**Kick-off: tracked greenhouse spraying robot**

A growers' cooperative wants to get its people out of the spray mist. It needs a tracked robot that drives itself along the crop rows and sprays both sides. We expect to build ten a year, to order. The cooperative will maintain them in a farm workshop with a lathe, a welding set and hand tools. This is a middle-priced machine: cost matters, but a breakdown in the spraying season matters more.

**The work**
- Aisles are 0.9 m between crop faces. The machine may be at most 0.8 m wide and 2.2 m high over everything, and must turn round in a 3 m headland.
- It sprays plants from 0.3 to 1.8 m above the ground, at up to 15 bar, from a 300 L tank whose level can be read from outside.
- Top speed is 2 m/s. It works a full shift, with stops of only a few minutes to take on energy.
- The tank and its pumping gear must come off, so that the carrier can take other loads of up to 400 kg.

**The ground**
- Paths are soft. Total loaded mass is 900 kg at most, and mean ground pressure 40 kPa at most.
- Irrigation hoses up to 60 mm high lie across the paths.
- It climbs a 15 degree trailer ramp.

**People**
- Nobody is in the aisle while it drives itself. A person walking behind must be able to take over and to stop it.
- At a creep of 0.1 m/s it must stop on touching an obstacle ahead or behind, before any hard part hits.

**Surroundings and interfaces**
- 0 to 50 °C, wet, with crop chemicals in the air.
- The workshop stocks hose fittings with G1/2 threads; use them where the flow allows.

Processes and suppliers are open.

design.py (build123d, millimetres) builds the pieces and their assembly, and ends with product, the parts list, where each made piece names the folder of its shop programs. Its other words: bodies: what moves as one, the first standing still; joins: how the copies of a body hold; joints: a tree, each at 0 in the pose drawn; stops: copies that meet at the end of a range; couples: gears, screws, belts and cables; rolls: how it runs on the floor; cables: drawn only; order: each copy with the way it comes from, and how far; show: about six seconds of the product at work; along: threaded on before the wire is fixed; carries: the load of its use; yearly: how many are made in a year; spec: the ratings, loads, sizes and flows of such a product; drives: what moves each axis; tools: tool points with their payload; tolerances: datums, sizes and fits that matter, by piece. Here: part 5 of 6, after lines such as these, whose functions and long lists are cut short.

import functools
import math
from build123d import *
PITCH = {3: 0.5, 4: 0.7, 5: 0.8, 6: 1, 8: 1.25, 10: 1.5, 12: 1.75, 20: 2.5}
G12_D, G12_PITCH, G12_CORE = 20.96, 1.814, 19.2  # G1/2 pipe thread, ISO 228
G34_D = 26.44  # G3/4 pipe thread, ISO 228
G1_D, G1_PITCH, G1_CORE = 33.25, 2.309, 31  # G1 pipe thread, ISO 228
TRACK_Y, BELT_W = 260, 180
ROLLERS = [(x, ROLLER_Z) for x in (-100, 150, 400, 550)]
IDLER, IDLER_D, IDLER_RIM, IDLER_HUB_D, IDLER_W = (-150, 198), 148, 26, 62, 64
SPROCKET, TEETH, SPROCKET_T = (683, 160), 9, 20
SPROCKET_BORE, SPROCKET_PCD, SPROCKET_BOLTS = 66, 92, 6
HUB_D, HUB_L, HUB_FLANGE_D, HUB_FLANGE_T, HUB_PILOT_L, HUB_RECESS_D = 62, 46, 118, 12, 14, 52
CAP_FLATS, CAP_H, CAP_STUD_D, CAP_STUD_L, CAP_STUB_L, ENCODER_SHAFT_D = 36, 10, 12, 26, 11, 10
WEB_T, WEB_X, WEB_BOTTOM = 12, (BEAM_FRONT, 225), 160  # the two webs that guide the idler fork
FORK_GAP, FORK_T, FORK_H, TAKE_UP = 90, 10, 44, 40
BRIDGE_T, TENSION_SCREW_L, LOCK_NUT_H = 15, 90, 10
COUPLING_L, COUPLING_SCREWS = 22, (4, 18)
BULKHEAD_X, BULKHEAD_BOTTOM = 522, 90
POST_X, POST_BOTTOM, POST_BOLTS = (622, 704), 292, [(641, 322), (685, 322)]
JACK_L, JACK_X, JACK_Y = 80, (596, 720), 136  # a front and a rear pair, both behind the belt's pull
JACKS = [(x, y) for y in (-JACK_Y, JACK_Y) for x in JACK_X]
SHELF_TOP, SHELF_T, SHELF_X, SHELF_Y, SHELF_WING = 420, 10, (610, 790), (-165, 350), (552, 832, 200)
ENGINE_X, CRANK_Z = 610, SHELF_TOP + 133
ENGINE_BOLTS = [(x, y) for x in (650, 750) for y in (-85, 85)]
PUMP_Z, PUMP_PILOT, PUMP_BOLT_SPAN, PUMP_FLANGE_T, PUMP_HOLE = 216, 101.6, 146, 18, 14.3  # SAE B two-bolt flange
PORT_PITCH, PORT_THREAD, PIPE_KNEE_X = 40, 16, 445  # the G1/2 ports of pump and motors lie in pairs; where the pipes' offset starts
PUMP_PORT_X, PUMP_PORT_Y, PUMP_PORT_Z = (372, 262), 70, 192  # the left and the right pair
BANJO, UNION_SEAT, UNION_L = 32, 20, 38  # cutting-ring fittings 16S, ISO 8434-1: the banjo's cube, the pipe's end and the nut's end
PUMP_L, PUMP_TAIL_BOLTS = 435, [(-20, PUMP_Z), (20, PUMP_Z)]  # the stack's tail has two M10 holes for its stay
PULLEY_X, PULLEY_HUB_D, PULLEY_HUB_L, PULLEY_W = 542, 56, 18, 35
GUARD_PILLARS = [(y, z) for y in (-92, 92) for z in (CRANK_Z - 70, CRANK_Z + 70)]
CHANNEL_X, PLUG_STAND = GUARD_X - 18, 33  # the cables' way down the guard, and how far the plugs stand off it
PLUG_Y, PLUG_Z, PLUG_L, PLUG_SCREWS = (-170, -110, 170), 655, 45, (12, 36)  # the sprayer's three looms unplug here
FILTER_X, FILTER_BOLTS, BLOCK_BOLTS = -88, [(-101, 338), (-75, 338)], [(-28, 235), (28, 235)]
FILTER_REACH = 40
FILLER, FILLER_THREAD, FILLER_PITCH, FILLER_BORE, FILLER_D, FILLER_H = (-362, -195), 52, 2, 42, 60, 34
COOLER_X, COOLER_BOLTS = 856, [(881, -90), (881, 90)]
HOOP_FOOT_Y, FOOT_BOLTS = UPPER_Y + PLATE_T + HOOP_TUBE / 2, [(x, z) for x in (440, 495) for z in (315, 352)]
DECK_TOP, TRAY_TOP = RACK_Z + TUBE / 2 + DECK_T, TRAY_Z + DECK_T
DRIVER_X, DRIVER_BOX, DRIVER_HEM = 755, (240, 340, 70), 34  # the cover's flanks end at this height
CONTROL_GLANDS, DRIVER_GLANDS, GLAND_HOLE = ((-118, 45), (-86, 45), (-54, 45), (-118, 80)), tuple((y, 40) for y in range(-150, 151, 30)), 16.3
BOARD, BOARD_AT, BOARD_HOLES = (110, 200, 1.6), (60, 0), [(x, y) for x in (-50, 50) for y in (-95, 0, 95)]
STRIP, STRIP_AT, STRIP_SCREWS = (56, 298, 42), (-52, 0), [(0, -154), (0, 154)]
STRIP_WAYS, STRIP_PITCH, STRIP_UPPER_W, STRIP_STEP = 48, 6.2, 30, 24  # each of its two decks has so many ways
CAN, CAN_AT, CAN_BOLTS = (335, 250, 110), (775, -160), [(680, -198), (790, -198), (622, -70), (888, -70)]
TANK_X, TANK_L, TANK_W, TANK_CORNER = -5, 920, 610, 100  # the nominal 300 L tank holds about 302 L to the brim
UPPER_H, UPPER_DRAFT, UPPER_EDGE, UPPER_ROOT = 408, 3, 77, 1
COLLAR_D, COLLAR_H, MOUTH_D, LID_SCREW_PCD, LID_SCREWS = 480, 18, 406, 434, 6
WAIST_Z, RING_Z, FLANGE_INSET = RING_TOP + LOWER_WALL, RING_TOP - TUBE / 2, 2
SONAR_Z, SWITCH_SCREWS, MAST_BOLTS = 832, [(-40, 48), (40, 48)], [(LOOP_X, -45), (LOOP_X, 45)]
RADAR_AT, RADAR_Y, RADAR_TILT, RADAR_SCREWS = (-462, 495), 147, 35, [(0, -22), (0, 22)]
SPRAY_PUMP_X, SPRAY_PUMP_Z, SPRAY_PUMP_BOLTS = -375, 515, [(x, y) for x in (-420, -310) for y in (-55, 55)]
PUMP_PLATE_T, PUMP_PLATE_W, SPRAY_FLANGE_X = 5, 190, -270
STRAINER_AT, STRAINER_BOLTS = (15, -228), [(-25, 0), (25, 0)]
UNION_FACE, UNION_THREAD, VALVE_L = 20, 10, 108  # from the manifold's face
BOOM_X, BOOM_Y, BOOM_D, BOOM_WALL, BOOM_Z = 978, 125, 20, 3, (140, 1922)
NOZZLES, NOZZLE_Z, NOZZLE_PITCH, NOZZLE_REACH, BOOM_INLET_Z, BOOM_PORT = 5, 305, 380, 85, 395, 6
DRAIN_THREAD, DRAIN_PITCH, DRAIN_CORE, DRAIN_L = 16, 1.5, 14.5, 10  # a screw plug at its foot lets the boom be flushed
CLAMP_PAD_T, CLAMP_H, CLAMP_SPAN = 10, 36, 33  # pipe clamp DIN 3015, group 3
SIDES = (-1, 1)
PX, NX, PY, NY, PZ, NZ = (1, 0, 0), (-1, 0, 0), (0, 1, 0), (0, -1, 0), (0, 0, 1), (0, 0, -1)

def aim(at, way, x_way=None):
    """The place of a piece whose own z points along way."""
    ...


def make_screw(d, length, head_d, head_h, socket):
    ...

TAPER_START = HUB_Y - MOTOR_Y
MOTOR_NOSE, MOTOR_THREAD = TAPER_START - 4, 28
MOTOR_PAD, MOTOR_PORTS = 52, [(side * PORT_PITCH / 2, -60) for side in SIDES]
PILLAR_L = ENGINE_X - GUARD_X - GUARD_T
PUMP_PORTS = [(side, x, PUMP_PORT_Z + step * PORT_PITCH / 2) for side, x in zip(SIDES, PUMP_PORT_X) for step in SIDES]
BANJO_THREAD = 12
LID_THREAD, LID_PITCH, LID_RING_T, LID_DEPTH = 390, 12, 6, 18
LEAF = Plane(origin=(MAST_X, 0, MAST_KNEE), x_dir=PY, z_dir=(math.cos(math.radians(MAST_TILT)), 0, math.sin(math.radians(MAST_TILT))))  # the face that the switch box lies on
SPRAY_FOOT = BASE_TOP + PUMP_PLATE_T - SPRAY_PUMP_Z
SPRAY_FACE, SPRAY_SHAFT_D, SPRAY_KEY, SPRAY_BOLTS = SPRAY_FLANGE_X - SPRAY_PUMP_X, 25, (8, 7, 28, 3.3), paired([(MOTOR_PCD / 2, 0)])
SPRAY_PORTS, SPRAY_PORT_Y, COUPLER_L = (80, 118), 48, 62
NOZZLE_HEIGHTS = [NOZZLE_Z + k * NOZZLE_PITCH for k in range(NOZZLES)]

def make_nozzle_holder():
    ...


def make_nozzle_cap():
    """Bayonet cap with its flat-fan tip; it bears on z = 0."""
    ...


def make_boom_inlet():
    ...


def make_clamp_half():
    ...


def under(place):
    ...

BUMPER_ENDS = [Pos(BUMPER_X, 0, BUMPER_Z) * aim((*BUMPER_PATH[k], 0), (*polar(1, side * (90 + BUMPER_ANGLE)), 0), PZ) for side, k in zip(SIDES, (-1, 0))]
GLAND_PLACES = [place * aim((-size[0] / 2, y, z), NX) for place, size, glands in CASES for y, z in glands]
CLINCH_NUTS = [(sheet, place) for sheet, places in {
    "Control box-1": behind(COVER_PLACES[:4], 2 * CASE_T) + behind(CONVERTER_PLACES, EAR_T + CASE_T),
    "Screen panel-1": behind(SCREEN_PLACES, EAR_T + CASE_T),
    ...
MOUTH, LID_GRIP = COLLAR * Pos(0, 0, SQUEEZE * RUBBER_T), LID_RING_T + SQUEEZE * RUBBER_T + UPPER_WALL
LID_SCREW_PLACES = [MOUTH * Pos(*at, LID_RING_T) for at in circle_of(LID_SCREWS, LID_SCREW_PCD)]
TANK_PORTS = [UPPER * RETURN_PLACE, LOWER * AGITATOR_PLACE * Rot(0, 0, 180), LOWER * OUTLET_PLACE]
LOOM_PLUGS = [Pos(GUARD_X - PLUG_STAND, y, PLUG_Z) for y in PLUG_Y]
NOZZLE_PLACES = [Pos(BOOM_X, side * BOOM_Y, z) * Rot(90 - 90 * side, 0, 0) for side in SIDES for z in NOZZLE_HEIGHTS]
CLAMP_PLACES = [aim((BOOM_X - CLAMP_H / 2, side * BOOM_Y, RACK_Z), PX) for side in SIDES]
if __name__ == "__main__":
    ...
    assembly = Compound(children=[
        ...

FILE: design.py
        *[place * make_nozzle_holder() for place in NOZZLE_PLACES],  # Nozzle holder
        *[place * aim((NOZZLE_REACH, 32, 0), PY) * make_nozzle_cap() for place in NOZZLE_PLACES],  # Nozzle
        *[aim((BOOM_X, side * BOOM_Y, BOOM_INLET_Z), PZ, NX) * make_boom_inlet() for side in SIDES],  # Boom inlet
        *[half * make_clamp_half() for place in CLAMP_PLACES for half in (place, under(place * Pos(0, 0, CLAMP_H)))],  # Boom clamp half
        *[place * Pos(0, side * CLAMP_SPAN / 2, CLAMP_H) * make_screw(6, 45, 10, 6, 5) for place in CLAMP_PLACES for side in SIDES],  # Boom clamp screw
    ])


# ---------------------------------------------------------------- The product
def made(material, finish, *names):
    return {name: {"folder": name.lower().replace(" ", "_"), "material": material, "finish": finish} for name in names}


def standard(size, *names):
    return {name: {"bought": size} for name in names}


def unit(what, material, finish, grams, threads=()):
    return {"bought": what, "material": material, "finish": finish, "grams": grams, **({"threads": list(threads)} if threads else {})}


def thread(male, d, at, way, length, pitch=None):
    return {"male": male, "d": d, "pitch": pitch or PITCH[d], "from": list(at), "to": [p + w * length for p, w in zip(at, way)]}


def pipe(length=13):
    return [thread(True, G12_D, (0, 0, 0), NZ, length, G12_PITCH)]


def n(name, *numbers):
    """Copies by their numbers; a range runs to its last."""
    return [f"{name}-{k}" for item in numbers or (1,) for k in (range(item[0], item[1] + 1) if isinstance(item, tuple) else (item,))]


def own(side, name, count=1, first=0):
    """The copies on that side, of a piece that has count on each."""
    start = first + (side > 0) * count
    return n(name, (start + 1, start + count))


def put(copies, way=None, travel=0):
    return {"put": copies, **({"from": list(way), "travel": travel} if way else {})}


def led(copies, *moves):
    return {"put": copies, "path": [list(move) for move in moves]}


def singly(copies, way, travel):
    return [put([copy], way, travel) for copy in copies]


def group(name, *steps):
    return {"group": name, "steps": list(steps)}


def joined(how, these, those):
    return [[a, b, how] for a in these for b in those]


def pairs(how, these, those):
    return [[a, b, how] for a, b in zip(these, those)]


def fits(face, *features, seal_track=None):
    """A turned piece: its datums are the face that it seats on and its first fit. A lip seal's track is h11, DIN 3760."""
    sizes = [{"at": list(at), "size": band, "ra": 1.6} for at, band in features] + ([{"at": list(seal_track), "size": "h11", "ra": 0.8}] if seal_track else [])
    return {"general": "ISO 2768-mK", "datums": [list(face), list(features[0][0])], "features": sizes}


def hinge(name, at, axis, on="frame"):
    return {"name": name, "type": "hinge", "on": on, "moves": name, "at": list(at), "axis": list(axis)}


HAND = {-1: "left", 1: "right"}
BLUE, SLATE, RED, ORANGE, STEEL_BLUE, GREY, BLACK = (f"{colour} paint" for colour in ("#3f6f8a", "#30353f", "#c4141e", "#e2501a", "#9fb3c2", "#c4c6bf", "#1c1c1e"))
MILD, STRONG, TURNING, STAINLESS = "mild steel S235", "structural steel S355", "steel C45", "stainless steel 304"
ENGINE_NAME = "V-twin petrol engine 614 cm3, 20 hp at 3600 rpm, with 12 V starter, 20 A charge coil and muffler"
MOTOR_NAME = "hydraulic orbital wheel motor 200 cm3, 400 N m at 140 bar, needle bearings for 12 kN at the sprocket, shaft 35 with taper 1:10"
PUMP_NAME = "hydraulic tandem axial piston pump 2 x 14 cm3 with 12 V proportional solenoids, and gear pump 8 cm3"
SPRAY_PUMP_NAME, SPRAY_MOTOR_NAME = "twin diaphragm pump 26.75 L/min, 1.5 MPa, 550 rpm", "hydraulic orbital motor 40 cm3, 60 N m, SAE A"
ENCODER_NAME, SCREEN_NAME, CAN_NAME = "incremental encoder 2.5 inch, 1024 pulses, 12 V", "7 inch touch screen 12 V 8 W, IP65 front", "steel fuel tank 8 L with tap and cap"
FRONT_SONAR_NAME, SIDE_SONAR_NAME, SWITCH_NAME = "ultrasonic sensor M30, 0.4 to 3 m, 0-10 V", "ultrasonic sensor M18, 0.15 to 1 m, 0-10 V", "switch box IP65 with three toggles, 12 V 5 A"
NOZZLE_NAME = "clamp-on nozzle holder with even flat-fan tip 95 deg, 0.79 L/min at 0.3 MPa"
BOOM_VALVE_NAME = "solenoid valve with captive union nut G3/4, 12 V 8 W, 15 bar"
REGULATOR_NAME = "proportional relief valve with captive union nut G3/4, 12 V 12 W, open without current, 15 bar at most"
COUPLER_NAME, LOOM_NAME = "hydraulic quick coupler ISO 7241-A 3/8, G1/2 with captive seal", "keyed circular connector 16-way, IP67, 8 A"

PIECES = {
    **made(STRONG, BLUE, "Left side plate", "Right side plate", "Front plate", "Pump bulkhead", "Pump bearer", "Rail", "Catch", "Shelf post", "Engine shelf"),
    **made(STRONG, SLATE, "Left track beam", "Right track beam", "Beam web", "Motor plate", "Fork arm", "Fork bridge", "Fork guide"),
    **made(TURNING, BLACK, "Track roller", "Idler"),
    **made(TURNING, "zinc steel", "Roller axle", "Idler axle", "Axle sleeve", "Sprocket hub"),
    **made("alloy steel 42CrMo4", "zinc steel", "Shaft cap"),
    **made(TURNING, "zinc steel", "Engine pulley", "Pump pulley"),
    **made(MILD, "steel", "Roller distance tube", "Idler distance tube"),
    **made("wear steel 450 HB", BLACK, "Sprocket"),
    **made(MILD, "zinc steel", "Left encoder bracket", "Right encoder bracket", "Post shim", "Pump stay", "Left drive pipe", "Right drive pipe"),
    **made(STAINLESS, "stainless steel", "Boom", "Boom plug"),
    **made(MILD, RED, "Oil tank front", "Oil tank back", "Oil tank top", "Oil tank floor", "Oil tank baffle", "Port boss", "Dip tube", "Mount boss", "Filler neck", "Belt guard", "Belt hood", "Suction boss", "Suction tube",
           "Skid plate", "Guard cheek", "Bumper tube", "Hitch lug", "Bar backing", "Boom cup", "Hoop", "Hoop foot", "Hoop spacer"),
    **made(MILD, STEEL_BLUE, "Rack bow", "Rack bar", "Rack post", "Rack tab", "Deck", "Tray", "Console", "Clamp pad"),
    **made("steel DC01", GREY, "Control box", "Control box front", "Screen panel", "Control box cover"),
    **made("steel DC01", BLACK, "Driver box", "Driver box front", "Driver box back", "Driver box cover"),
    **made(MILD, BLACK, "Battery strap"),
    **made(MILD, ORANGE, "Base bow", "Cross tube", "Runner", "Runner keeper", "Cradle leg", "Leg gusset", "Ring half", "Ring spacer", "Nose loop", "Nose pad", "Horn socket", "Radar bracket", "Sonar tab", "Spray pump plate", "Valve plate", "Strainer plate"),
    **made(MILD, GREY, "Nose bracket"),
    **made("HDPE", "#dcd8bb plastic", "Spray tank top", "Spray tank bottom"),
    **made("HDPE", "translucent #8f9188 plastic", "Level scale", "Lower level scale"),
    **made("aluminium 6061-T6", "anodised aluminium", "Manifold"),
    **made("FR4", "green", "Driver board"),
    **standard("ISO4017 M12x30", "Beam bolt", "Skid bolt"),
    **standard("ISO4017 M12x30, thread lock", "Motor plate bolt", "Axle bolt", "Inner axle bolt", "Oil tank bolt", "Spray motor bolt"),
    **standard("ISO7040 M12", "Beam nut", "Motor nut", "Pump nut", "Post nut", "Skid nut", "Hoop nut"),
    **standard("ISO7089 M12", "Axle washer", "Pump washer"),
    **standard("ISO4017 M10x30, thread lock", "Sprocket bolt", "Engine bolt", "Stay bolt"),
    **standard("ISO4017 M8x20, thread lock", "Belt guard bolt", "Oil filter bolt", "Valve block bolt", "Cooler bolt", "Spray pump bolt"),
    **standard("ISO7040 M8", "Rack nut", "Flange nut"),
    **standard("ISO4017 M6x16, thread lock", "Fuel tank bolt", "Strainer bolt", "Radar bolt", "Encoder bracket bolt", "Manifold bolt"),
    **standard("ISO7380 M4x8, thread lock", "Terminal strip screw", "Safety relay screw", "Cover screw", "Box screw", "Converter screw", "Screen screw", "Joystick screw"),
    **standard("ISO7380 M4x10, thread lock", "Encoder screw", "Loom socket screw"),
    **standard("BEARING 6204", "Bearing inner ring", "Bearing outer ring"),
    **{name: {"bought": size} for name, size in {
        "Motor bolt": "ISO4017 M12x55", "Pump bolt": "ISO4017 M12x45", "Post bolt": "ISO4017 M12x45", "Hoop bolt": "ISO4017 M12x35",
        "Tension screw": f"ISO4017 M20x{TENSION_SCREW_L}", "Tension lock nut": "ISO4035 M20", "Jack screw": f"ISO4017 M10x{JACK_L}", "Jack lock nut": "ISO4035 M10",
        "Stay nut": "ISO7040 M10", "Flange bolt": "ISO4017 M8x55", "Rack screw": "ISO7380 M8x65", "Battery strap bolt": "ISO4017 M8x16, thread lock",
        "Pulley set screw": "ISO4026 M8x12, thread lock", "Coupling set screw": "ISO4026 M4x6, thread lock", "Encoder bracket washer": "ISO7089 M6",
        "Boom clamp screw": "ISO4762 M6x45, thread lock", "Nose bracket bolt": "ISO4017 M6x12, thread lock", "Switch box screw": "ISO7380 M4x16, nylon patch", "Receiver screw": "ISO7380 M4x10, nylon patch",
        "Compass screw": "ISO4762 M4x50, stainless", "Compass nut": "ISO10511 M4, stainless", "Lid ring screw": "ISO7380 M5x30, stainless", "Lid ring washer": "ISO7089 M5, stainless", "Lid ring nut": "ISO7040 M5, stainless",
        "Cable gland": "GLAND M16", "Gland nut": "ISO4035 M16x1.5", "Clinch nut": "CLINCH M4", "Stack clinch nut": "CLINCH M3", "Stack rod": "ROD M3x85, thread lock",
        "Stack nut": "ISO4032 M3, thread lock", "Standoff": "STANDOFF M3x8", "Board screw": "ISO7045 M3x6, thread lock"}.items()},
    "Rubber track": unit("rubber track 180 x 72 x 32, steel cords and links", "rubber", "#2a2a2a rubber", 19000),
    "Wheel seal": unit("radial lip seal DIN 3760 AS 26 x 47 x 7", "rubber NBR", "black rubber", 14),
    "Axle shim": unit("pack of shim washers 13 x 24, 2 mm in leaves of 0.5", "steel", "zinc steel", 5),
    "Grommet": unit("cable grommet, hole 20, grip 13", "rubber EPDM", "black rubber", 5),
    "Track motor": unit(MOTOR_NAME, "cast iron", BLACK, 8750, [thread(False, G12_D, (MOTOR_PAD, *at), NX, PORT_THREAD, G12_PITCH) for at in MOTOR_PORTS]),
    "Track motor shaft": unit(MOTOR_NAME, "steel", "steel", 750, [thread(False, CAP_STUD_D, (0, 0, TAPER_START + HUB_L - 1), NZ, MOTOR_THREAD)]),
    "Sprocket key": unit("parallel key DIN 6885 A 10 x 8 x 40", "steel", "steel", 24),
    "Pulley key": unit("parallel key BS 46, 1/4 x 1/4 x 40", "steel", "steel", 12),
    "Spray motor key": unit("parallel key DIN 6885 A 8 x 7 x 28", "steel", "steel", 12),
    "Encoder": unit(ENCODER_NAME, "aluminium", "#2a7fc0 paint", 280),
    "Encoder shaft": unit(ENCODER_NAME, "stainless steel", "stainless steel", 25),
    "Encoder coupling": unit("flexible disc coupling 25 x 22, bores 10 and 10", "aluminium", "aluminium", 22, [thread(False, 4, (ENCODER_SHAFT_D / 2, 0, z), PX, 7.5) for z in COUPLING_SCREWS]),
    "Side contact bar": unit("contact safety edge 15 x 18 x 500, two normally closed circuits, self-adhesive", "rubber EPDM", "black rubber", 110),
    "Front contact bar": unit("contact safety edge 25 x 45 x 700, two normally closed circuits, self-adhesive", "rubber EPDM", "black rubber", 440),
    "Lower contact bar": unit("contact safety edge 30 x 95 x 700, two normally closed circuits, self-adhesive", "rubber EPDM", "black rubber", 900),
    "Rear contact bar": unit("contact safety edge 30 x 88 x 700, two normally closed circuits, self-adhesive", "rubber EPDM", "black rubber", 840),
    "Hydraulic pump": unit(PUMP_NAME, "cast iron", "#45484c paint", 27000, [thread(False, 10, (-PUMP_L, y, z - PUMP_Z), PX, 22) for y, z in PUMP_TAIL_BOLTS]
                           + [thread(False, G12_D, (x - BULKHEAD_X, side * PUMP_PORT_Y, z - PUMP_Z), (0, -side, 0), PORT_THREAD, G12_PITCH) for side, x, z in PUMP_PORTS]),
    "Stay washer": unit("wide washer ISO 7093, 10.5 x 30 x 2.5", "steel", "zinc steel", 12),
    "Pipe union": unit("stud coupling 16S, ISO 8434-1, G1/2 with captive seal, nut and cutting ring", "steel", "zinc steel", 150, pipe()),

    "Banjo": unit("banjo body 16S, ISO 8434-1, with captive seals, nut and cutting ring", "steel", "zinc steel", 210),
    "Banjo bolt": unit("banjo bolt G1/2, bore 13", "steel", "zinc steel", 100, [thread(True, G12_D, (0, 0, -BANJO), NZ, BANJO_THREAD, G12_PITCH)]),
    "Hydraulic pump shaft": unit(PUMP_NAME, "steel", "steel", 500),
    "Pump belt": unit("banded cogged V-belt 2 x XPA 1107", "rubber", "black rubber", 300),
    "Engine": unit(ENGINE_NAME, "aluminium", "#b4b8b2 paint", 36500, [thread(False, 10, (x - ENGINE_X, y, SHELF_TOP - CRANK_Z), PZ, 25) for x, y in ENGINE_BOLTS] + [thread(False, 8, (0, y, z - CRANK_Z), PX, 18) for y, z in GUARD_PILLARS]),
    "Engine crankshaft": unit(ENGINE_NAME, "steel", "steel", 750),
    "Engine fan cover": unit(ENGINE_NAME, "steel", RED, 2200),
    "Engine fan screen": unit(ENGINE_NAME, "steel", BLACK, 400),
    "Engine air cleaner": unit(ENGINE_NAME, "PP", "black plastic", 1500),
    "Engine muffler": unit(ENGINE_NAME, "steel", BLACK, 4200),
    "Engine oil filter": unit(ENGINE_NAME, "steel", BLACK, 400),
    "Guard pillar": unit("hexagon spacer M8 x 80, male and female", "steel", "zinc steel", 90, [thread(True, 8, (0, 0, 0), NZ, 14), thread(False, 8, (0, 0, PILLAR_L), NZ, 22)]),
    "Loom socket": unit(LOOM_NAME, "PA6", "black plastic", 30, [thread(False, 4, (PLUG_STAND, 0, z), NX, 10) for z in PLUG_SCREWS]),
    "Loom plug": unit(LOOM_NAME, "PA6", "black plastic", 25),
    "Battery": unit("lead-acid starter battery 12 V 45 Ah, case L1", "PP", "#1c2a8c plastic", 12500),
    "Plus terminal": unit("battery pole clamp with red boot and 25 A main fuse", "brass", "red plastic", 110),
    "Minus terminal": unit("battery pole clamp with black boot", "brass", "black plastic", 85),
    "Battery pad": unit("self-adhesive rubber strip 28 x 3", "rubber EPDM", "black rubber", 16),
    "Oil filter": unit("spin-on hydraulic filter G3/4, 10 micron, 50 L/min, with bypass", "steel", "#d8d8d8 paint", 1100, [thread(False, 8, (x - FILTER_X, FILTER_REACH, z), NY, 16) for x, z in FILTER_BOLTS]),
    "Implement valve block": unit("hydraulic valve block: 12 V 20 W switching valve and relief valve 100 bar", "aluminium", "aluminium", 1700, [thread(False, 8, (0, *at), PX, 16) for at in BLOCK_BOLTS]),
    "Filler cap": unit("breather cap M52 x 2", "steel", "chrome", 220, [thread(False, FILLER_THREAD, (0, 0, 0), NZ, 16, FILLER_PITCH)]),
    "Oil elbow": unit("hydraulic elbow G1/2 with captive seal and hose end", "steel", "zinc steel", 170, pipe()),
    "Suction elbow": unit("adjustable hydraulic elbow G1, bore 25, with captive seal and hose end", "steel", "zinc steel", 420, [thread(True, G1_D, (0, 0, 0), NZ, 16, G1_PITCH)]),
    "Drain plug": unit("magnetic drain plug G1/2 with captive seal", "steel", "zinc steel", 65, pipe()),
    "Oil sight glass": unit("oil sight glass G1/2 with captive seal", "brass", "brass", 45, pipe()),
    "Bumper cap": unit("ribbed insert for tube 33.7 x 2.6", "LDPE", "black plastic", 7),
    "Base bow cap": unit("ribbed insert for tube 30 x 30 x 1", "LDPE", "black plastic", 5),
    "Oil cooler": unit("oil cooler 4 kW with fan 12 V 60 W and grille", "aluminium", "#3c3e42 paint", 6000, [thread(False, 8, (x - COOLER_X, y, 0), PZ, 18) for x, y in COOLER_BOLTS]),
    "Control box seal": unit("self-adhesive closed-cell EPDM foam strip 10 x 3, 580 long", "foam", "black rubber", 3),
    "Driver box seal": unit("self-adhesive closed-cell EPDM foam strip 10 x 3, 355 long", "foam", "black rubber", 2),
    "Vent mat": unit("water-repellent filter mat 119 x 85 x 8, with adhesive rim", "felt", "black felt", 6),
    "Compass": unit("fluxgate compass 12 V, 0.1 deg, 0.1 to 1.9 V", "ASA", "#a9b6c2 plastic", 400),
    "Processor board": unit("PC/104 processor board 933 MHz, 1 GB flash, 12 W, with spacers", "FR4", "#1d6a48 plastic", 160),
    "Analogue input board": unit("PC/104 analogue input board PCM-3718H, with spacers", "FR4", "#c79a2a plastic", 100),
    "Analogue output board": unit("PC/104 analogue output board PCM-3712, with spacers", "FR4", "#1d6a5a plastic", 100),
    "Counter board": unit("PC/104 counter board 3126, with spacers", "FR4", "#55625a plastic", 100),
    "Converter": unit("DC converter 9-18 V to 12 V and 5 V, 60 W, fused", "aluminium", "aluminium", 420),
    "Terminal strip": unit("double-deck terminal strip 2 x 48 ways, 4 mm2, 30 A, with bridges", "PA6", "#d9d6c8 plastic", 780),
    "Safety relay": unit("safety relay 12 V 2.5 W, two channels with cross-fault detection, monitored reset, force-guided contacts 8 A, 20 ms", "PA6", "#e6c41e plastic", 210),
    "Touch screen": unit(SCREEN_NAME, "aluminium", GREY, 1400),
    "Touch screen glass": unit(SCREEN_NAME, "glass", "#18222c plastic", 80),
    "Radio receiver": unit("radio remote receiver 433 MHz, 12 V, with aerial, and two stop contacts that open when the link is lost", "ABS", "black plastic", 220),
    "Joystick": unit("single-axis Hall joystick 5 V, spring centred, with boot, and an enabling button in its output", "PA6", "black plastic", 450),
    "Key switch": unit("key switch 22 mm, off, run, and spring-return start, 12 V 30 A", "PA6", "black plastic", 90, [thread(True, 22, (0, 0, 0), NZ, 40, 1.5)]),
    "Emergency stop button": unit("emergency stop button 22 mm, latching, 2 NC and 1 NO, 12 V 10 A", "PA6", "red plastic", 80, [thread(True, 22, (0, 0, 0), NZ, 40, 1.5)]),
    "Mode switch": unit("selector switch 22 mm, automatic and manual, latching, 2 NO and 1 NC, 12 V 3 A", "PA6", "black plastic", 60, [thread(True, 22, (0, 0, 0), NZ, 40, 1.5)]),
    "Reset button": unit("push button 22 mm, 1 NO, 12 V 3 A", "PA6", "blue plastic", 40, [thread(True, 22, (0, 0, 0), NZ, 40, 1.5)]),
    "Panel nut": unit("panel nut M22 x 1.5", "PA6", "black plastic", 3, [thread(False, 22, (0, 0, 0), PZ, 6, 1.5)]),
    "Fuel tank": unit(CAN_NAME, "steel", "#d81a20 paint", 2700, [thread(False, 6, (x - CAN_AT[0], y - CAN_AT[1], 0), NZ, 16) for x, y in CAN_BOLTS]),
    "Fuel tank cap": unit(CAN_NAME, "steel", "#dfe3e2 paint", 90),
    "Locking pin": unit("self-locking ball pin 10 x 48", "stainless steel", "stainless steel", 70),
    "Flange washer": unit("wide washer ISO 7093, 8.4 x 24 x 2", "steel", "zinc steel", 6),
    "Lid ring gasket": unit("flat gasket for tank ring 455, 3 thick", "rubber EPDM", "black rubber", 100),
    "Lid ring": unit("threaded tank ring 455", "PP", "#22262e plastic", 650, [thread(False, LID_THREAD, (0, 0, LID_RING_T), NZ, LID_RING_T + LID_DEPTH, LID_PITCH)]),
    "Tank lid": unit("tank lid 455 with breather valve and sealing lip", "PP", "#22262e plastic", 900, [thread(True, LID_THREAD, (0, 0, -LID_DEPTH), PZ, LID_RING_T + LID_DEPTH, LID_PITCH)]),
    "Basket strainer": unit("filling basket for tank ring 455", "PP", "black plastic", 600),
    "Tank elbow": unit("tank elbow G1/2, hose 13", "PP", "black plastic", 50, pipe(20)),
    "Agitator": unit("tank elbow G1/2 with 2 mm agitator jet, hose 8, 20 bar", "PA6-GF30", "black plastic", 55, pipe(20)),
    "Tank elbow gasket": unit("flat gasket G1/2, 3 thick", "rubber EPDM", "black rubber", 4),
    "Tank outlet gasket": unit("flat gasket G1, 3 thick", "rubber EPDM", "black rubber", 6),
    "Tank elbow nut": unit("back nut G1/2", "PP", "black plastic", 8, [thread(False, G12_D, (0, 0, 0), PZ, 9, G12_PITCH)]),
    "Tank outlet": unit("tank elbow G1, hose 25", "PP", "black plastic", 110, [thread(True, G1_D, (0, 0, 0), NZ, 20, G1_PITCH)]),
    "Tank outlet nut": unit("back nut G1", "PP", "black plastic", 14, [thread(False, G1_D, (0, 0, 0), PZ, 9, G1_PITCH)]),
    "Suction strainer": unit("suction strainer 50 mesh with shut-off valve and drain cock, hose 25", "PP", "black plastic", 480, [thread(False, 6, (*at, 0), PZ, 16) for at in STRAINER_BOLTS]),
    "Spray pump": unit(SPRAY_PUMP_NAME, "aluminium", "#2c2e30 paint", 4600, [thread(False, 12, (SPRAY_FACE, *at), NX, 20) for at in SPRAY_BOLTS] + [thread(False, 8, (x - SPRAY_PUMP_X, y, SPRAY_FOOT), PZ, 18) for x, y in SPRAY_PUMP_BOLTS]),
    "Spray pump cap": unit(SPRAY_PUMP_NAME, "PA6", "#c01c34 plastic", 50),
    "Spray pump crank": unit(SPRAY_PUMP_NAME, "steel", "steel", 900),
    "Spray motor": unit(SPRAY_MOTOR_NAME, "cast iron", BLACK, 4900, [thread(False, G12_D, (x, SPRAY_PORT_Y, 0), NY, 16, G12_PITCH) for x in SPRAY_PORTS]),
    "Coupler nipple": unit(COUPLER_NAME, "steel", "zinc steel", 75, pipe()),
    "Coupler socket": unit(COUPLER_NAME, "steel", "zinc steel", 170),
    "Spray motor shaft": unit(SPRAY_MOTOR_NAME, "steel", "steel", 500),
    "Valve nipple": unit("union nipple G1/2 to G3/4 with captive seal and face O-ring, 20 bar", "PA6-GF30", "black plastic", 18, pipe(11) + [thread(True, G34_D, (0, 0, UNION_FACE), NZ, UNION_FACE - 8, G12_PITCH)]),
    "Boom valve": unit(BOOM_VALVE_NAME, "PA6", "black plastic", 370),
    "Regulating valve": unit(REGULATOR_NAME, "PA6", "black plastic", 410),
    **{f"{valve} union nut": unit(what, "PA6-GF30", "black plastic", 10, [thread(False, G34_D, (0, 0, UNION_FACE), NZ, UNION_THREAD, G12_PITCH)]) for valve, what in (("Boom valve", BOOM_VALVE_NAME), ("Regulating valve", REGULATOR_NAME))},
    "Hose tail": unit("hose tail G1/2 with captive seal, hose 13", "stainless steel", "stainless steel", 70, pipe()),
    "Pressure sensor": unit("pressure sensor G1/2 with captive seal, 0 to 25 bar, 0-10 V", "stainless steel", "stainless steel", 150, pipe()),
    "Switch box": unit(SWITCH_NAME, "ASA", "#cfd2d2 plastic", 380, [thread(False, 4, (*at, 0), PZ, 13) for at in SWITCH_SCREWS]),
    "Switch box toggles": unit(SWITCH_NAME, "rubber EPDM", "black rubber", 60),
    "Front sonar": unit(FRONT_SONAR_NAME, "brass", "nickel", 240, [thread(True, 30, (0, 0, 0), NZ, 62, 1.5)]),
    "Front sonar head": unit(FRONT_SONAR_NAME, "PBT", "#8fd0b8 plastic", 40),
    "Front sonar nut": unit("sensor nut M30 x 1.5", "brass", "nickel", 15, [thread(False, 30, (0, 0, 0), PZ, 5, 1.5)]),
    "Side sonar": unit(SIDE_SONAR_NAME, "brass", "nickel", 60, [thread(True, 18, (0, 0, 0), NZ, 25, 1)]),
    "Side sonar head": unit(SIDE_SONAR_NAME, "PBT", "#3a8fd0 plastic", 4),
    "Side sonar nut": unit("sensor nut M18 x 1", "brass", "nickel", 7, [thread(False, 18, (0, 0, 0), PZ, 4, 1)]),
    "Radar": unit("ground-speed radar 12 V, 128.4 pulses a metre", "aluminium", "#4a3034 paint", 550, [thread(False, 6, (*at, 0), PZ, 16) for at in RADAR_SCREWS]),
    "Nozzle holder": unit(NOZZLE_NAME, "brass", "brass", 190),
    "Nozzle": unit(NOZZLE_NAME, "acetal", "#ee6a1c plastic", 14),
    "Boom drain plug": unit("taper screw plug DIN 906 M16 x 1.5, with sealing coat", "stainless steel", "stainless steel", 12, [thread(True, DRAIN_THREAD, (0, 0, 0), NZ, DRAIN_L, DRAIN_PITCH)]),
    "Boom inlet": unit("clamp-on inlet saddle for 20 mm tube, hose 13", "PP", "black plastic", 35),
    "Boom clamp half": unit("pipe clamp half DIN 3015, 20 mm", "PP", "black plastic", 18),
}


def beam(side):
    return f"{HAND[side].title()} track beam-1"


def bracket(side):
    return f"{HAND[side].title()} encoder bracket-1"


def rings(which, wheel):
    """Of the wheels, 1 to 8 are the rollers, 9 and 10 the idlers."""
    return n(f"Bearing {which} ring", 2 * wheel - 1, 2 * wheel)


def seals(wheel):
    return n("Wheel seal", 2 * wheel - 1, 2 * wheel)


WHEELS = n("Track roller", (1, 8)) + n("Idler", 1, 2)
AXLES = n("Roller axle", (1, 8)) + n("Idler axle", 1, 2)
DISTANCE_TUBES = n("Roller distance tube", (1, 8)) + n("Idler distance tube", 1, 2)
SIDE_PLATES = ["Left side plate-1", "Right side plate-1"]
DRIVE_PIPES = n("Left drive pipe", 1, 2) + n("Right drive pipe", 1, 2)
OIL_WALLS = ["Oil tank front-1", "Oil tank back-1"]
ENGINE_PARTS = [f"Engine{part}-1" for part in ("", " crankshaft", " fan cover", " fan screen", " air cleaner", " muffler", " oil filter")]
BODIES = {
    "frame": ["Left side plate-1"],
    "engine": n("Engine crankshaft") + n("Engine pulley") + n("Pulley key", 2) + n("Pulley set screw", 2),
    "hydraulic pump": n("Hydraulic pump shaft") + n("Pump pulley") + n("Pulley key", 1) + n("Pulley set screw", 1),
    "spray pump": n("Spray motor shaft") + n("Spray motor key") + n("Spray pump crank"),
    "lid": n("Tank lid"),
}
JOINTS = [
    *[hinge(f"{HAND[side]} sprocket", (SPROCKET[0], side * TRACK_Y, SPROCKET[1]), NY) for side in SIDES],
    hinge("engine", (PULLEY_X, 0, CRANK_Z), PX),
    hinge("hydraulic pump", (PULLEY_X, 0, PUMP_Z), PX),
    hinge("spray pump", (SPRAY_FLANGE_X, 0, SPRAY_PUMP_Z), PX),
    {**hinge("lid", MOUTH.position, PZ), "type": "screw", "pitch": LID_PITCH, "range": [0, 720], "comes_out": True},
]
COUPLES = [{"follows": "hydraulic pump", "drive": "engine", "between": ["Pump pulley-1", "Engine pulley-1"], "belt": "Pump belt-1"}]
STOPS, TRACK_STEPS, SCREW_RUN = [], [], 360 * TAKE_UP / PITCH[20]
# Welds are MIG, but TIG on the 1 mm cradle tubes, the 2 mm sheet and the stainless booms.
JOINS = [
    *joined("weld", SIDE_PLATES, ["Front plate-1", "Pump bulkhead-1", "Pump bearer-1"]), *pairs("weld", SIDE_PLATES, n("Rail", 1, 2)), *pairs("weld", n("Rail", 1, 2), n("Catch", 1, 2)),
    *joined("weld", n("Engine shelf"), n("Shelf post", 1, 2)), ["Belt guard-1", "Belt hood-1", "weld"],
    *joined("weld", OIL_WALLS, ["Oil tank top-1", "Oil tank floor-1"]), [*OIL_WALLS, "weld"], *joined("weld", n("Oil tank top"), n("Port boss", 1, 2) + n("Suction boss", 1, 2) + n("Filler neck")),
    *pairs("weld", n("Oil tank floor") + n("Oil tank front"), n("Port boss", 3, 4)), *joined("weld", n("Oil tank back"), n("Mount boss", (1, 4))),
    *joined("weld", n("Oil tank baffle"), ["Oil tank back-1", "Oil tank floor-1"]), *pairs("weld", n("Port boss", 1, 2) + n("Suction boss", 1, 2), n("Dip tube", 1, 2) + n("Suction tube", 1, 2)),
    *joined("weld", n("Skid plate"), n("Guard cheek", 1, 2) + n("Bumper tube")), *joined("weld", n("Bumper tube"), n("Hitch lug", (1, 8))),
    *pairs("weld", n("Boom cup", 1, 1, 2, 2), n("Hitch lug", 3, 4, 7, 8)),
    *joined("weld", n("Hoop"), n("Hoop foot", 1, 2) + n("Hoop spacer", (1, 4))),
    *joined("weld", n("Rack bow"), n("Rack bar") + n("Rack post", (1, 4)) + n("Rack tab", 1, 2) + n("Deck") + n("Clamp pad", 1, 2)),
    *joined("weld", n("Tray"), n("Rack post", (1, 4))), *joined("weld", n("Deck"), n("Console", 1, 2)),
    *joined("weld", n("Control box"), n("Control box front") + n("Screen panel")), *joined("weld", n("Driver box"), n("Driver box front") + n("Driver box back")),
    *joined("glue", n("Control box cover"), n("Control box seal", 1, 2) + n("Vent mat", 1, 2)), *joined("glue", n("Driver box cover"), n("Driver box seal", 1, 2)),
    *joined("weld", n("Base bow"), n("Cross tube", (1, 4)) + n("Cradle leg", (1, 4)) + n("Radar bracket") + n("Spray pump plate") + n("Strainer plate")),
    *joined("weld", n("Runner", 1, 2), n("Cross tube", (1, 4))), *pairs("weld", n("Ring half", 1, 1, 2, 2), n("Cradle leg", (1, 4))), [*n("Ring half", 1, 2), "weld"],
    *pairs("weld", n("Runner", 1, 2), n("Runner keeper", 1, 2)), *pairs("weld", n("Cradle leg", (1, 4)) + n("Ring half", 1, 1, 2, 2), 2 * n("Leg gusset", (1, 4))),
    *joined("weld", n("Nose loop"), n("Ring half", 1, 2)), *pairs("weld", n("Ring half", 1, 2), n("Horn socket", 1, 2)),
    *pairs("weld", n("Ring half", 1, 1, 2, 2), n("Ring spacer", (1, 4))), ["Nose loop-1", "Nose pad-1", "weld"], ["Cross tube-1", "Radar bracket-1", "weld"],
    *pairs("weld", n("Cross tube", 1, 4, 1, 4), n("Sonar tab", (1, 4))), *joined("weld", n("Spray pump plate"), n("Cross tube", 1, 2)), *joined("weld", n("Valve plate"), n("Cross tube", 3, 4)),
    *pairs("weld", n("Boom", 1, 2), n("Boom plug", 1, 2)),
    *pairs("weld", n("Spray tank top", 1, 1) + n("Spray tank bottom"), n("Spray tank bottom") + n("Level scale") + n("Lower level scale")),
    ["Nose loop-1", "Bar backing-1", "weld"], ["Oil tank front-1", "Bar backing-3", "weld"], *joined("weld", n("Bar backing", 2), n("Hitch lug", (1, 8))),
    *pairs("glue", n("Front contact bar") + n("Lower contact bar") + n("Rear contact bar"), n("Bar backing", 1, 3, 2)),
    *joined("press", n("Bumper tube"), n("Bumper cap", 1, 2)), *joined("press", n("Base bow"), n("Base bow cap", 1, 2)), ["Battery strap-1", "Battery pad-1", "glue"],
    *joined("clamp", n("Battery"), n("Plus terminal") + n("Minus terminal")),
    ["Basket strainer-1", "Lid ring-1", "rests"],
    *[[sheet, f"Clinch nut-{k}", "press"] for k, (sheet, _) in enumerate(CLINCH_NUTS, 1)], *joined("press", n("Control box"), n("Stack clinch nut", (1, 4))),
    *joined("press", n("Driver box"), n("Standoff", (1, len(BOARD_HOLES)))),
    *pairs("snap", n("Locking pin", 1, 2), n("Runner", 1, 2)),  # two balls lock each pin until its button is pressed
    *[join for k, wheel in enumerate(WHEELS) for join in joined("press", [wheel], rings("outer", k + 1) + seals(k + 1))],
    *pairs("press", AXLES, n("Axle sleeve", (1, len(AXLES)))),
    *pairs("crimp", 2 * DRIVE_PIPES, n("Banjo", (1, 4)) + n("Pipe union", (1, 4))),  # each nut closes its cutting ring on the pipe
]

for side in SIDES:
    hand, out, inward, idler = HAND[side], (0, side, 0), (0, -side, 0), 9 + (side > 0)
    rollers = [1 + k + len(ROLLERS) * (side > 0) for k in range(len(ROLLERS))]
    sprocket, fork, screw, y = f"{hand} sprocket", f"{hand} take-up", f"{hand} tension screw", side * TRACK_Y
    belt, driver = own(side, "Rubber track")[0], own(side, "Sprocket")[0]
    idler_bolts, set_screws, motor_nuts = (own(side, "Axle bolt", 2, 8), own(side, "Axle washer", 2, 8)), own(side, "Coupling set screw", 2), own(side, "Motor nut", 4)
    BODIES[sprocket] = [c for name in ("Track motor shaft", "Sprocket key", "Sprocket hub", "Shaft cap", "Sprocket", "Encoder coupling", "Encoder shaft") for c in own(side, name)] + own(side, "Sprocket bolt", SPROCKET_BOLTS) + set_screws
    BODIES[fork] = own(side, "Fork arm", 2) + own(side, "Fork bridge") + own(side, "Fork guide") + own(side, "Idler axle") + rings("inner", idler) + n("Axle sleeve", idler) + n("Axle shim", idler) + own(side, "Idler distance tube") + idler_bolts[0] + idler_bolts[1]
    BODIES[f"{hand} idler"] = own(side, "Idler") + rings("outer", idler) + seals(idler)
    BODIES[screw] = own(side, "Tension screw")
    JOINTS += [
        {**hinge(screw, (WEB_X[0], y, IDLER[1]), PX), "type": "screw", "pitch": PITCH[20], "range": [0, SCREW_RUN]},
        {**hinge(fork, (WEB_X[0], y, IDLER[1]), PX), "type": "slide", "range": [0, TAKE_UP], "after": {screw: SCREW_RUN}, "holds_by": own(side, "Fork bridge") + own(side, "Tension screw")},
        hinge(f"{hand} idler", (IDLER[0], y, IDLER[1]), NY, fork),
    ]
    STOPS += [  # the screw pushes the fork forward until the belt is taut, and the belt holds the fork against its head
        {"joint": fork, "at": 0, "between": own(side, "Idler") + [belt]},
        {"joint": fork, "at": TAKE_UP, "between": own(side, "Fork bridge") + own(side, "Tension screw")},
        {"joint": screw, "at": SCREW_RUN, "between": own(side, "Tension screw") + own(side, "Tension lock nut")},
    ]
    COUPLES.append({"follows": f"{hand} idler", "drive": sprocket, "between": own(side, "Idler") + [driver], "belt": belt})
    for k, (wheel, (x, z)) in enumerate(zip(rollers, ROLLERS), 1):
        BODIES[f"{hand} roller {k}"] = n("Track roller", wheel) + rings("outer", wheel) + seals(wheel)
        JOINTS.append(hinge(f"{hand} roller {k}", (x, y, z), NY))
        COUPLES.append({"follows": f"{hand} roller {k}", "drive": sprocket, "between": n("Track roller", wheel) + [driver], "belt": belt})
    JOINS += [
        *joined("weld", [beam(side)], own(side, "Beam web", 2) + own(side, "Motor plate")), *joined("weld", own(side, "Fork bridge"), own(side, "Fork arm", 2) + own(side, "Fork guide")),
        *joined("glue", [beam(side)], own(side, "Side contact bar")), *joined("snap", own(side, "Grommet"), [beam(side)]),
        *joined("clamp", own(side, "Boom"), own(side, "Nozzle holder", NOZZLES) + own(side, "Boom inlet") + own(side, "Boom clamp half", 2)),
    ]
    TRACK_STEPS += [
        *[group(f"wheel {wheel}", put(WHEELS[wheel - 1:wheel]),
                put([rings("inner", wheel)[0], rings("outer", wheel)[0]], inward, 20), put(DISTANCE_TUBES[wheel - 1:wheel], out, 110),
                put([rings("inner", wheel)[1], rings("outer", wheel)[1]], out, 20), put(AXLES[wheel - 1:wheel], inward, 150), put(n("Axle sleeve", wheel), out, 25),
                put(seals(wheel)[:1], inward, 40), put(seals(wheel)[1:], out, 25)) for wheel in (*rollers, idler)],
        group(f"{hand} fork", put(own(side, "Fork bridge")), put(own(side, "Fork arm", 2), NX, 20), put(own(side, "Fork guide"), PX, 20), put([f"@wheel {idler}"], NX, 120), put(n("Axle shim", idler), NX, 40),
              put(idler_bolts[1][:1], inward, 10), put(idler_bolts[1][1:], out, 10), put(idler_bolts[0][:1], inward, 35), put(idler_bolts[0][1:], out, 35)),
        group(f"{hand} tensioner", put(own(side, "Tension screw")), put(own(side, "Tension lock nut"), PX, 50)),
        group(f"{hand} motor", put(own(side, "Track motor") + own(side, "Track motor shaft")), put(own(side, "Sprocket key"), PZ, 20)),
        group(f"{hand} track unit", put([beam(side)]), put(own(side, "Beam web", 2), NZ, 160), put(own(side, "Motor plate"), PX, 120),
              put([f"@{hand} motor"], inward, 105), put(motor_nuts[::3], PZ, 30), put(motor_nuts[1:3], NZ, 30), put(own(side, "Motor bolt", 4), out, 60),  # each nut is held in a spanner until its bolt comes
              put(own(side, "Sprocket hub"), out, 60), put(own(side, "Shaft cap"), out, 45),
              put(own(side, "Sprocket"), out, 40), put(own(side, "Sprocket bolt", SPROCKET_BOLTS), out, 35), put(own(side, "Encoder coupling"), out, 20), put(set_screws[:1], PZ, 10)),
        put([f"@{hand} track unit"], out, 200), put(own(side, "Beam bolt", 4) + own(side, "Motor plate bolt"), inward, 35), *[led([nut], (0, side * 19, 0), (0, 0, -130)) for nut in own(side, "Beam nut", 4)],
        put(own(side, "Grommet"), inward, 20), put([f"@{hand} tensioner"], NX, 220), put([f"@{hand} fork"], NX, 430),
        put([f"@wheel {wheel}" for wheel in rollers], NZ, 120), put(own(side, "Inner axle bolt", 4), inward, 35), put(n("Axle shim", *rollers), NZ, 40), put(own(side, "Axle washer", 4), out, 10), put(own(side, "Axle bolt", 4), out, 35),
        put([bracket(side)], PX, 300), put(own(side, "Encoder bracket washer", 2), out, 10), put(own(side, "Encoder bracket bolt", 2), out, 20), put(own(side, "Encoder") + own(side, "Encoder shaft"), out, 45),
        put(own(side, "Encoder screw", 4), out, 50), put(set_screws[1:], PZ, 10), put(own(side, "Side contact bar"), out, 20),
        {"put": [belt], "in_place": "wound"},  # an endless belt: it is levered on from the side with the fork slid back
    ]


def gland_steps(first, last):
    return [put(n("Cable gland", (first, last)), NX, 15), put(n("Gland nut", (first, last)), PX, 15)]


def cover_steps(name, first):
    return [put([f"@{name.lower()} cover"], PZ, 230), *[put(own(side, "Cover screw", 2, first), (0, side, 0), 12) for side in SIDES]]


def from_both_sides(name, count, travel, facing=1):
    return [put(own(side, name, count), (0, side * facing, 0), travel) for side in SIDES]


def way_of(place, sign=1):
    return [round(sign * v, 4) for v in Plane(place).z_dir]


def with_nuts(sheet):
    """A sheet gets its clinch nuts before it is welded or fitted."""
    return group(sheet.lower(), put([sheet]), *[put(n("Clinch nut", k), way_of(place), 5) for k, (host, place) in enumerate(CLINCH_NUTS, 1) if host == sheet])


def through_mouth(copies, port):
    """A nut is brought down through the tank's mouth, and over to its place."""
    free = (port * Pos(0, 0, -30)).position
    return led(copies, free - port.position, (0, 0, WAIST_Z - free.Z), (TANK_X - free.X, -free.Y, 0), (0, 0, UPPER_H + 80))


# Each weldment is finished and painted before anything is screwed or pressed to it
ORDER = [
    put(n("Right side plate")), put(["Front plate-1", "Pump bulkhead-1", "Pump bearer-1"], NY, 350), put(n("Left side plate"), NY, 60), put(n("Rail", 1, 2), PZ, 40), put(n("Catch", 1, 2), PZ, 40),
    group("pump", put(n("Hydraulic pump") + n("Hydraulic pump shaft")), put(n("Pulley key", 1), PZ, 15)),
    led(["@pump"], (-80, 0, 0), (0, 0, 320)), put(n("Pump washer", 1, 2), PZ, 160), put(n("Pump nut", 1, 2), PZ, 160), put(n("Pump bolt", 1, 2), PX, 50),
    led(n("Pump stay"), (-70, 0, 0), (0, 0, 290)), put(n("Stay washer", 3, 4), NX, 10), put(n("Stay bolt", 3, 4), NX, 35),
    *[led(own(side, "Stay washer"), (0, 0, 10), (0, side * 15, 0), (0, 0, 280)) for side in SIDES], put(n("Stay bolt", 1, 2), PZ, 35), put(n("Stay nut", 1, 2), NZ, 50),
    put(n("Pump pulley"), PX, 200), put(n("Pulley set screw", 1), PZ, 30),
    *TRACK_STEPS,
    put(n("Pipe union", (1, 4)), NX, 20), *[group(f"drive pipe {k}", put([tube]), put(n("Banjo", k), NX, 25)) for k, tube in enumerate(DRIVE_PIPES, 1)],
    led([f"@drive pipe {k}" for k in (1, 2, 3, 4)], (-95, 0, 0), (0, 0, -160)), *[led(own(side, "Banjo bolt", 2), (0, side * 45, 0), (-35, 0, 0), (0, 0, -160)) for side in SIDES],
    put(n("Implement valve block"), PZ, 260), put(n("Valve block bolt", 1, 2), NX, 25),
    group("oil tank top", put(n("Oil tank top")), put(n("Port boss", 1, 2) + n("Suction boss", 1, 2) + n("Filler neck"), PZ, 20), put(n("Dip tube", 1, 2) + n("Suction tube", 1, 2), NZ, 20)),
    group("oil tank", put(n("Oil tank back")), put(n("Mount boss", (1, 4)), PX, 45), put(n("Oil tank floor"), NZ, 20), put(n("Oil tank baffle"), PZ, 230), put(n("Oil tank front"), NX, 180), put(["@oil tank top"], PZ, 200),
          put(n("Port boss", 3), NZ, 20), put(n("Port boss", 4), NX, 20), put(n("Bar backing", 3), NX, 20), *singly(n("Oil elbow", 1, 2) + n("Suction elbow", 2, 1) + n("Filler cap"), PZ, 60),
          put(n("Drain plug"), NZ, 20), put(n("Oil sight glass") + n("Lower contact bar"), NX, 20)),
    put(["@oil tank"], NX, 220), put(n("Oil tank bolt", (1, 4)), PX, 35),
    *[led(own(side, "Oil filter"), (90, 0, 0), (0, -side * 30, 0), (0, 0, 240)) for side in SIDES], *from_both_sides("Oil filter bolt", 2, 25),
    group("hoop", put(n("Hoop")), *from_both_sides("Hoop foot", 1, 30, -1), put(n("Hoop spacer", (1, 4)), NX, 45),
          put(n("Compass"), PZ, 20), put(n("Compass screw", 1, 2), PZ, 55), put(n("Compass nut", 1, 2), NZ, 12)),
    led(["@hoop"], (110, 0, 0), (0, 0, 150)), *from_both_sides("Hoop bolt", len(FOOT_BOLTS), 45),
    *[led([nut], (0, -side * 20, 0), (0, 0, 110)) for side in SIDES for nut in own(side, "Hoop nut", len(FOOT_BOLTS))],
    group("battery strap", put(n("Battery strap")), put(n("Battery pad"), NZ, 190)),
    group("engine", put(n("Engine shelf")), put(n("Shelf post", 1, 2), NZ, 30), put(n("Jack lock nut", (1, len(JACKS))), NZ, 10), put(n("Jack screw", (1, len(JACKS))), NZ, 35),
          put(ENGINE_PARTS, PZ, 60), put(n("Engine bolt", (1, 4)), NZ, 35),
          put(n("Pulley key", 2), PZ, 15), put(n("Engine pulley"), NX, 60), put(n("Pulley set screw", 2), PZ, 30), put(n("Guard pillar", (1, 4)), NX, 20),
          put(n("Battery"), PY, 200), put(["@battery strap"], PZ, 200), put(n("Battery strap bolt", 1, 2), PZ, 25), put(n("Plus terminal") + n("Minus terminal"), PZ, 20)),
    group("belt guard", put(n("Belt guard")), put(n("Belt hood"), PX, 80), *[put(n("Loom socket", k) + n("Loom plug", k), NX, 15) for k in (1, 2, 3)], put(n("Loom socket screw", (1, 6)), PX, 12)),
    put(["@engine"], PX, 400), {"put": n("Pump belt"), "in_place": "wound"},  # an endless belt: it is laid on with the shelf let down
    group("rear guard", put(n("Skid plate")), put(n("Guard cheek", 1, 2) + n("Bumper tube"), PZ, 60), put(n("Hitch lug", (1, 8)), PX, 40), put(n("Boom cup", 1, 2), PZ, 50), put(n("Bar backing", 2), PX, 20),
          *[put(own(side, "Bumper cap"), way_of(place), 18) for side, place in zip(SIDES, BUMPER_ENDS)], put(n("Oil cooler"), PZ, 260), put(n("Cooler bolt", 1, 2), NZ, 25), put(n("Rear contact bar"), PX, 20)),
    led(["@rear guard"], (20, 0, 0), (0, 0, -30), (420, 0, 0)), put(n("Skid bolt", 1, 2), NX, 35),
    *[led(own(side, "Skid nut"), (64, 0, 0), (0, 0, 255)) for side in SIDES],
    *[led(own(side, "Post shim", 2), (116, 0, 0), (0, side * 260, 0)) for side in SIDES], *from_both_sides("Post bolt", 2, 50),
    *[led([nut], (0, -side * 19, 0), (0, 0, 45), (600 - x, 0, 0)) for side in SIDES for nut, (x, _) in zip(own(side, "Post nut", 2), POST_BOLTS)],
    led(["@belt guard"], (0, 0, 80), (-90, 0, 0)), put(n("Belt guard bolt", (1, 4)), NX, 25),
    *[with_nuts(sheet) for sheet in dict(CLINCH_NUTS)],
    group("control box cover", put(n("Control box cover")), put(n("Control box seal", 1, 2), NZ, 220), *from_both_sides("Vent mat", 1, 20, -1)),
    group("driver box cover", put(n("Driver box cover")), put(n("Driver box seal", 1, 2), NZ, 40)),
    group("control box", put(["@control box-1"]), put(n("Stack clinch nut", (1, 4)), NZ, 5), put(n("Control box front"), NX, 20), put(["@screen panel-1"], PX, 20), *gland_steps(1, len(CONTROL_GLANDS)),
          put(n("Converter"), PZ, 230), put(n("Converter screw", 1, 2), PZ, 12), put(n("Stack rod", (1, 4)), PZ, 20),
          *[put([card], PZ, 230) for card in n("Processor board") + n("Analogue input board") + n("Analogue output board", 1, 2) + n("Counter board")], put(n("Stack nut", (1, 4)), PZ, 15),
          put(n("Touch screen") + n("Touch screen glass"), PX, 45), put(n("Screen screw", (1, 4)), PX, 25)),
    group("driver box", put(["@driver box-1"]), put(n("Driver box front"), NX, 20), put(n("Driver box back"), PX, 20), *gland_steps(len(CONTROL_GLANDS) + 1, len(GLAND_PLACES)),
          put(n("Standoff", (1, len(BOARD_HOLES))), NZ, 12), put(n("Driver board") + n("Terminal strip") + n("Safety relay"), PZ, 90),
          put(n("Board screw", (1, len(BOARD_HOLES))) + n("Terminal strip screw", 1, 2) + n("Safety relay screw", 1, 2), PZ, 10), *cover_steps("Driver box", 4)),
    group("control rack", put(n("Rack bow")), put(n("Rack bar") + n("Rack post", 2, 4), NZ, 40), put(n("Rack post", 1, 3), NZ, 40), put(n("Rack tab", 1, 2), NX, 20), put(n("Clamp pad", 1, 2), PX, 20),
          put(["@deck-1"], PZ, 30), put(["@console-1", "@console-2"], PZ, 40), put(n("Tray"), NZ, 20), put(["@control box"], PZ, 50), put(n("Box screw", (1, 4)), PZ, 230), *cover_steps("Control box", 0),
          put(n("Joystick", 1, 2) + n("Key switch") + n("Emergency stop button") + n("Mode switch") + n("Reset button") + n("Radio receiver"), PZ, 60),
          put(n("Joystick screw", (1, 8)) + n("Receiver screw", 1, 2), PZ, 12), *singly(n("Panel nut", (1, 4)), NZ, 90),
          led(["@driver box"], (0, 0, 5), (-320, 0, 0)), put(n("Box screw", (5, 8)), NZ, 12), put(n("Fuel tank") + n("Fuel tank cap"), NZ, 30), *singly(n("Fuel tank bolt", (1, 4)), PZ, 20)),
    put(["@control rack"], PX, 400), put(n("Rack screw", (1, 4)), NX, 70), put(n("Rack nut", (1, 4)), PX, 25),
    group("spray tank", put(n("Spray tank bottom")), put(n("Spray tank top"), PZ, 30), put(n("Level scale") + n("Lower level scale"), NY, 60),
          *singly(n("Tank elbow gasket", 1) + n("Tank elbow", 1), way_of(TANK_PORTS[0]), 30), through_mouth(n("Tank elbow nut", 1), TANK_PORTS[0]),
          *singly(n("Tank outlet gasket") + n("Tank outlet"), NZ, 30), through_mouth(n("Tank outlet nut"), TANK_PORTS[2])),
    group("spray motor", put(n("Spray motor") + n("Spray motor shaft")), put(n("Spray motor key"), PZ, 15),
          *[put(n("Coupler nipple", k) + n("Coupler socket", k), PY, 20) for k in (1, 2)]),
    group("spray pump", put(n("Spray pump") + n("Spray pump cap") + n("Spray pump crank")), put(["@spray motor"], PX, 70), put(n("Spray motor bolt", 1, 2), PX, 32)),
    group("valves", put(n("Manifold")), put(n("Valve nipple", (1, 3)), PX, 20), *[put(n(valve, k) + n(f"{valve} union nut", k), PX, 20) for valve, k in (("Regulating valve", 1), ("Boom valve", 1), ("Boom valve", 2))],
          put(n("Hose tail"), PY, 20), put(n("Pressure sensor"), NY, 20)),
    group("nose", put(n("Nose bracket")), put(n("Front sonar") + n("Front sonar head"), NX, 90), put(n("Front sonar nut"), PX, 85),
          put(n("Switch box") + n("Switch box toggles"), way_of(LEAF.location), 30), put(n("Switch box screw", 1, 2), way_of(LEAF.location, -1), 20)),
    group("sprayer", put(n("Base bow")), put(n("Cross tube", (1, 4)), PZ, 40), put(n("Runner", 1, 2), NZ, 20), put(n("Runner keeper", 1, 2), NZ, 20),
          put(n("Cradle leg", (1, 4)) + n("Sonar tab", (1, 4)) + n("Spray pump plate") + n("Valve plate") + n("Strainer plate") + n("Radar bracket"), PZ, 30),
          put(n("Ring half", 1), PZ, 40), put(n("Ring half", 2), PZ, 40), *from_both_sides("Leg gusset", 2, 40), put(n("Nose loop") + n("Horn socket", 1, 2), NX, 30), put(n("Bar backing", 1), NX, 20),
          put(n("Ring spacer", (1, 4)) + n("Nose pad"), PZ, 50), put(n("Base bow cap", 1, 2), PX, 15), put(n("Front contact bar", 1), NX, 20),
          put(["@spray pump", "@valves"] + n("Suction strainer"), PZ, 360), put(n("Spray pump bolt", (1, 4)) + n("Manifold bolt", 1, 2) + n("Strainer bolt", 1, 2), NZ, 25),
          *[step for side in SIDES for k in own(side, "Side sonar", 2) for step in (put([k, k.replace("sonar", "sonar head")], (0, side, 0), 45), put([k.replace("sonar", "sonar nut")], (0, -side, 0), 45))],
          put(n("Radar"), PY, 30), put(n("Radar bolt", 1, 2), NY, 20),
          put(["@spray tank"], PZ, 520), led(["@nose"], (0, 0, 2), (-120, 0, 0)), put(n("Nose bracket bolt", 1, 2), PZ, 20), put(n("Flange washer", (1, 4)), PZ, 10), put(n("Flange bolt", (1, 4)), PZ, 65), *singly(n("Flange nut", (1, 4)), NZ, 20),
          *singly(n("Tank elbow gasket", 2) + n("Agitator"), way_of(TANK_PORTS[1]), 30), through_mouth(n("Tank elbow nut", 2), TANK_PORTS[1]),
          put(n("Lid ring gasket"), PZ, 10), put(n("Lid ring"), PZ, 35), put(n("Lid ring screw", (1, LID_SCREWS)), PZ, 35),
          *[through_mouth(n(name, k), place * Pos(0, 0, -LID_GRIP)) for k, place in enumerate(LID_SCREW_PLACES, 1) for name in ("Lid ring washer", "Lid ring nut")],
          put(n("Basket strainer"), PZ, 220), put(n("Tank lid"), PZ, 30)),
    put(["@sprayer"], NX, 1000), *from_both_sides("Locking pin", 1, 70),
    *[group(f"{HAND[side]} boom", put(own(side, "Boom")), put(own(side, "Boom plug"), PZ, 15), put(own(side, "Boom drain plug"), NZ, 15),
            put([own(side, "Nozzle holder", NOZZLES)[0], own(side, "Nozzle", NOZZLES)[0]], NZ, 190), put(own(side, "Boom inlet"), PZ, 1560),
            *[put(list(pair), PZ, BOOM_Z[1] + 30 - z) for *pair, z in list(zip(own(side, "Nozzle holder", NOZZLES), own(side, "Nozzle", NOZZLES), NOZZLE_HEIGHTS))[1:]]) for side in SIDES],
    put(n("Boom clamp half", 1, 3), PX, 30), led(["@left boom", "@right boom"], (0, 0, 70), (150, 0, 0)), put(n("Boom clamp half", 2, 4), PX, 30), put(n("Boom clamp screw", (1, 4)), PX, 50),
]

def lead(d, finish, *corners):
    """A hose or cable on the frame, with each corner eased to a bend."""
    points = [Vector(*p) for p in corners]
    ways = [(b - a).normalized() for a, b in zip(points, points[1:])]
    wants = [0, *[4 * d * math.tan(math.radians(a.get_angle(b)) / 2) for a, b in zip(ways, ways[1:])], 0]
    shares = [min(1, 0.99 * (b - a).length / (u + v or 1)) for a, b, u, v in zip(points, points[1:], wants, wants[1:])]
    stations = [(points[0], ways[0])]
    for point, on, off, want, before, after in zip(points[1:], ways, ways[1:], wants[1:], shares, shares[1:]):
        stations += [(point - on * want * min(before, after), on), (point + off * want * min(before, after), off)]
    stations.append((points[-1], ways[-1]))
    kept = [s for s, following in zip(stations, stations[1:]) if s is stations[0] or (following[0] - s[0]).length > d / 2] + stations[-1:]
    kept = kept[:1] + [s for s in kept[1:] if (s[0] - points[0]).length > d / 2]
    return {"d": d, "finish": finish, "through": [["frame", [round(v, 1) for v in at], [round(v, 3) for v in way]] for at, way in kept]}


def wire(d, *corners):
    return lead(d, "black rubber", *corners)


def spot(place, *at):
    return tuple((place * Pos(*at)).position)


def from_strip(k, down=True):
    """From the terminal strip out through a gland of the driver box, and down the cool side of the belt guard."""
    y, z, x = DRIVER_GLANDS[k][0], TRAY_TOP + DRIVER_GLANDS[k][1], DRIVER_X + STRIP_AT[0] - STRIP_UPPER_W / 2
    return [(x, y, z), (BUNCH_X, y, z), *[(CHANNEL_X, 0.75 * y, 960)] * down]


def to_socket(k):
    """Down past the tank's flange into a loom socket."""
    return [(CHANNEL_X, PLUG_Y[k], 850), (CHANNEL_X, PLUG_Y[k], 745), spot(LOOM_PLUGS[k], 0, 0, PLUG_L + 22), spot(LOOM_PLUGS[k], 0, 0, PLUG_L)]


def from_plug(k):
    return [spot(LOOM_PLUGS[k], 0, 0, -PLUG_L), spot(LOOM_PLUGS[k], 0, 0, -PLUG_L - 35)]


def into_control_box(k):
    return [(x, CONTROL_GLANDS[k][0], DECK_TOP + CONTROL_GLANDS[k][1]) for x in (590 + 14 * k, 735 - 14 * k)]


def past_belt(side):
    """An oil hose's way over the bulkhead, outside the belt's loop and under the lowered shelf, to the cooler."""
    return [(480, side * 96, 356), (590, side * 96, 356), (715, side * 90, 356), (780, side * 90, COOLER_PORT), (COOLER_X - 20, side * 90, COOLER_PORT)]
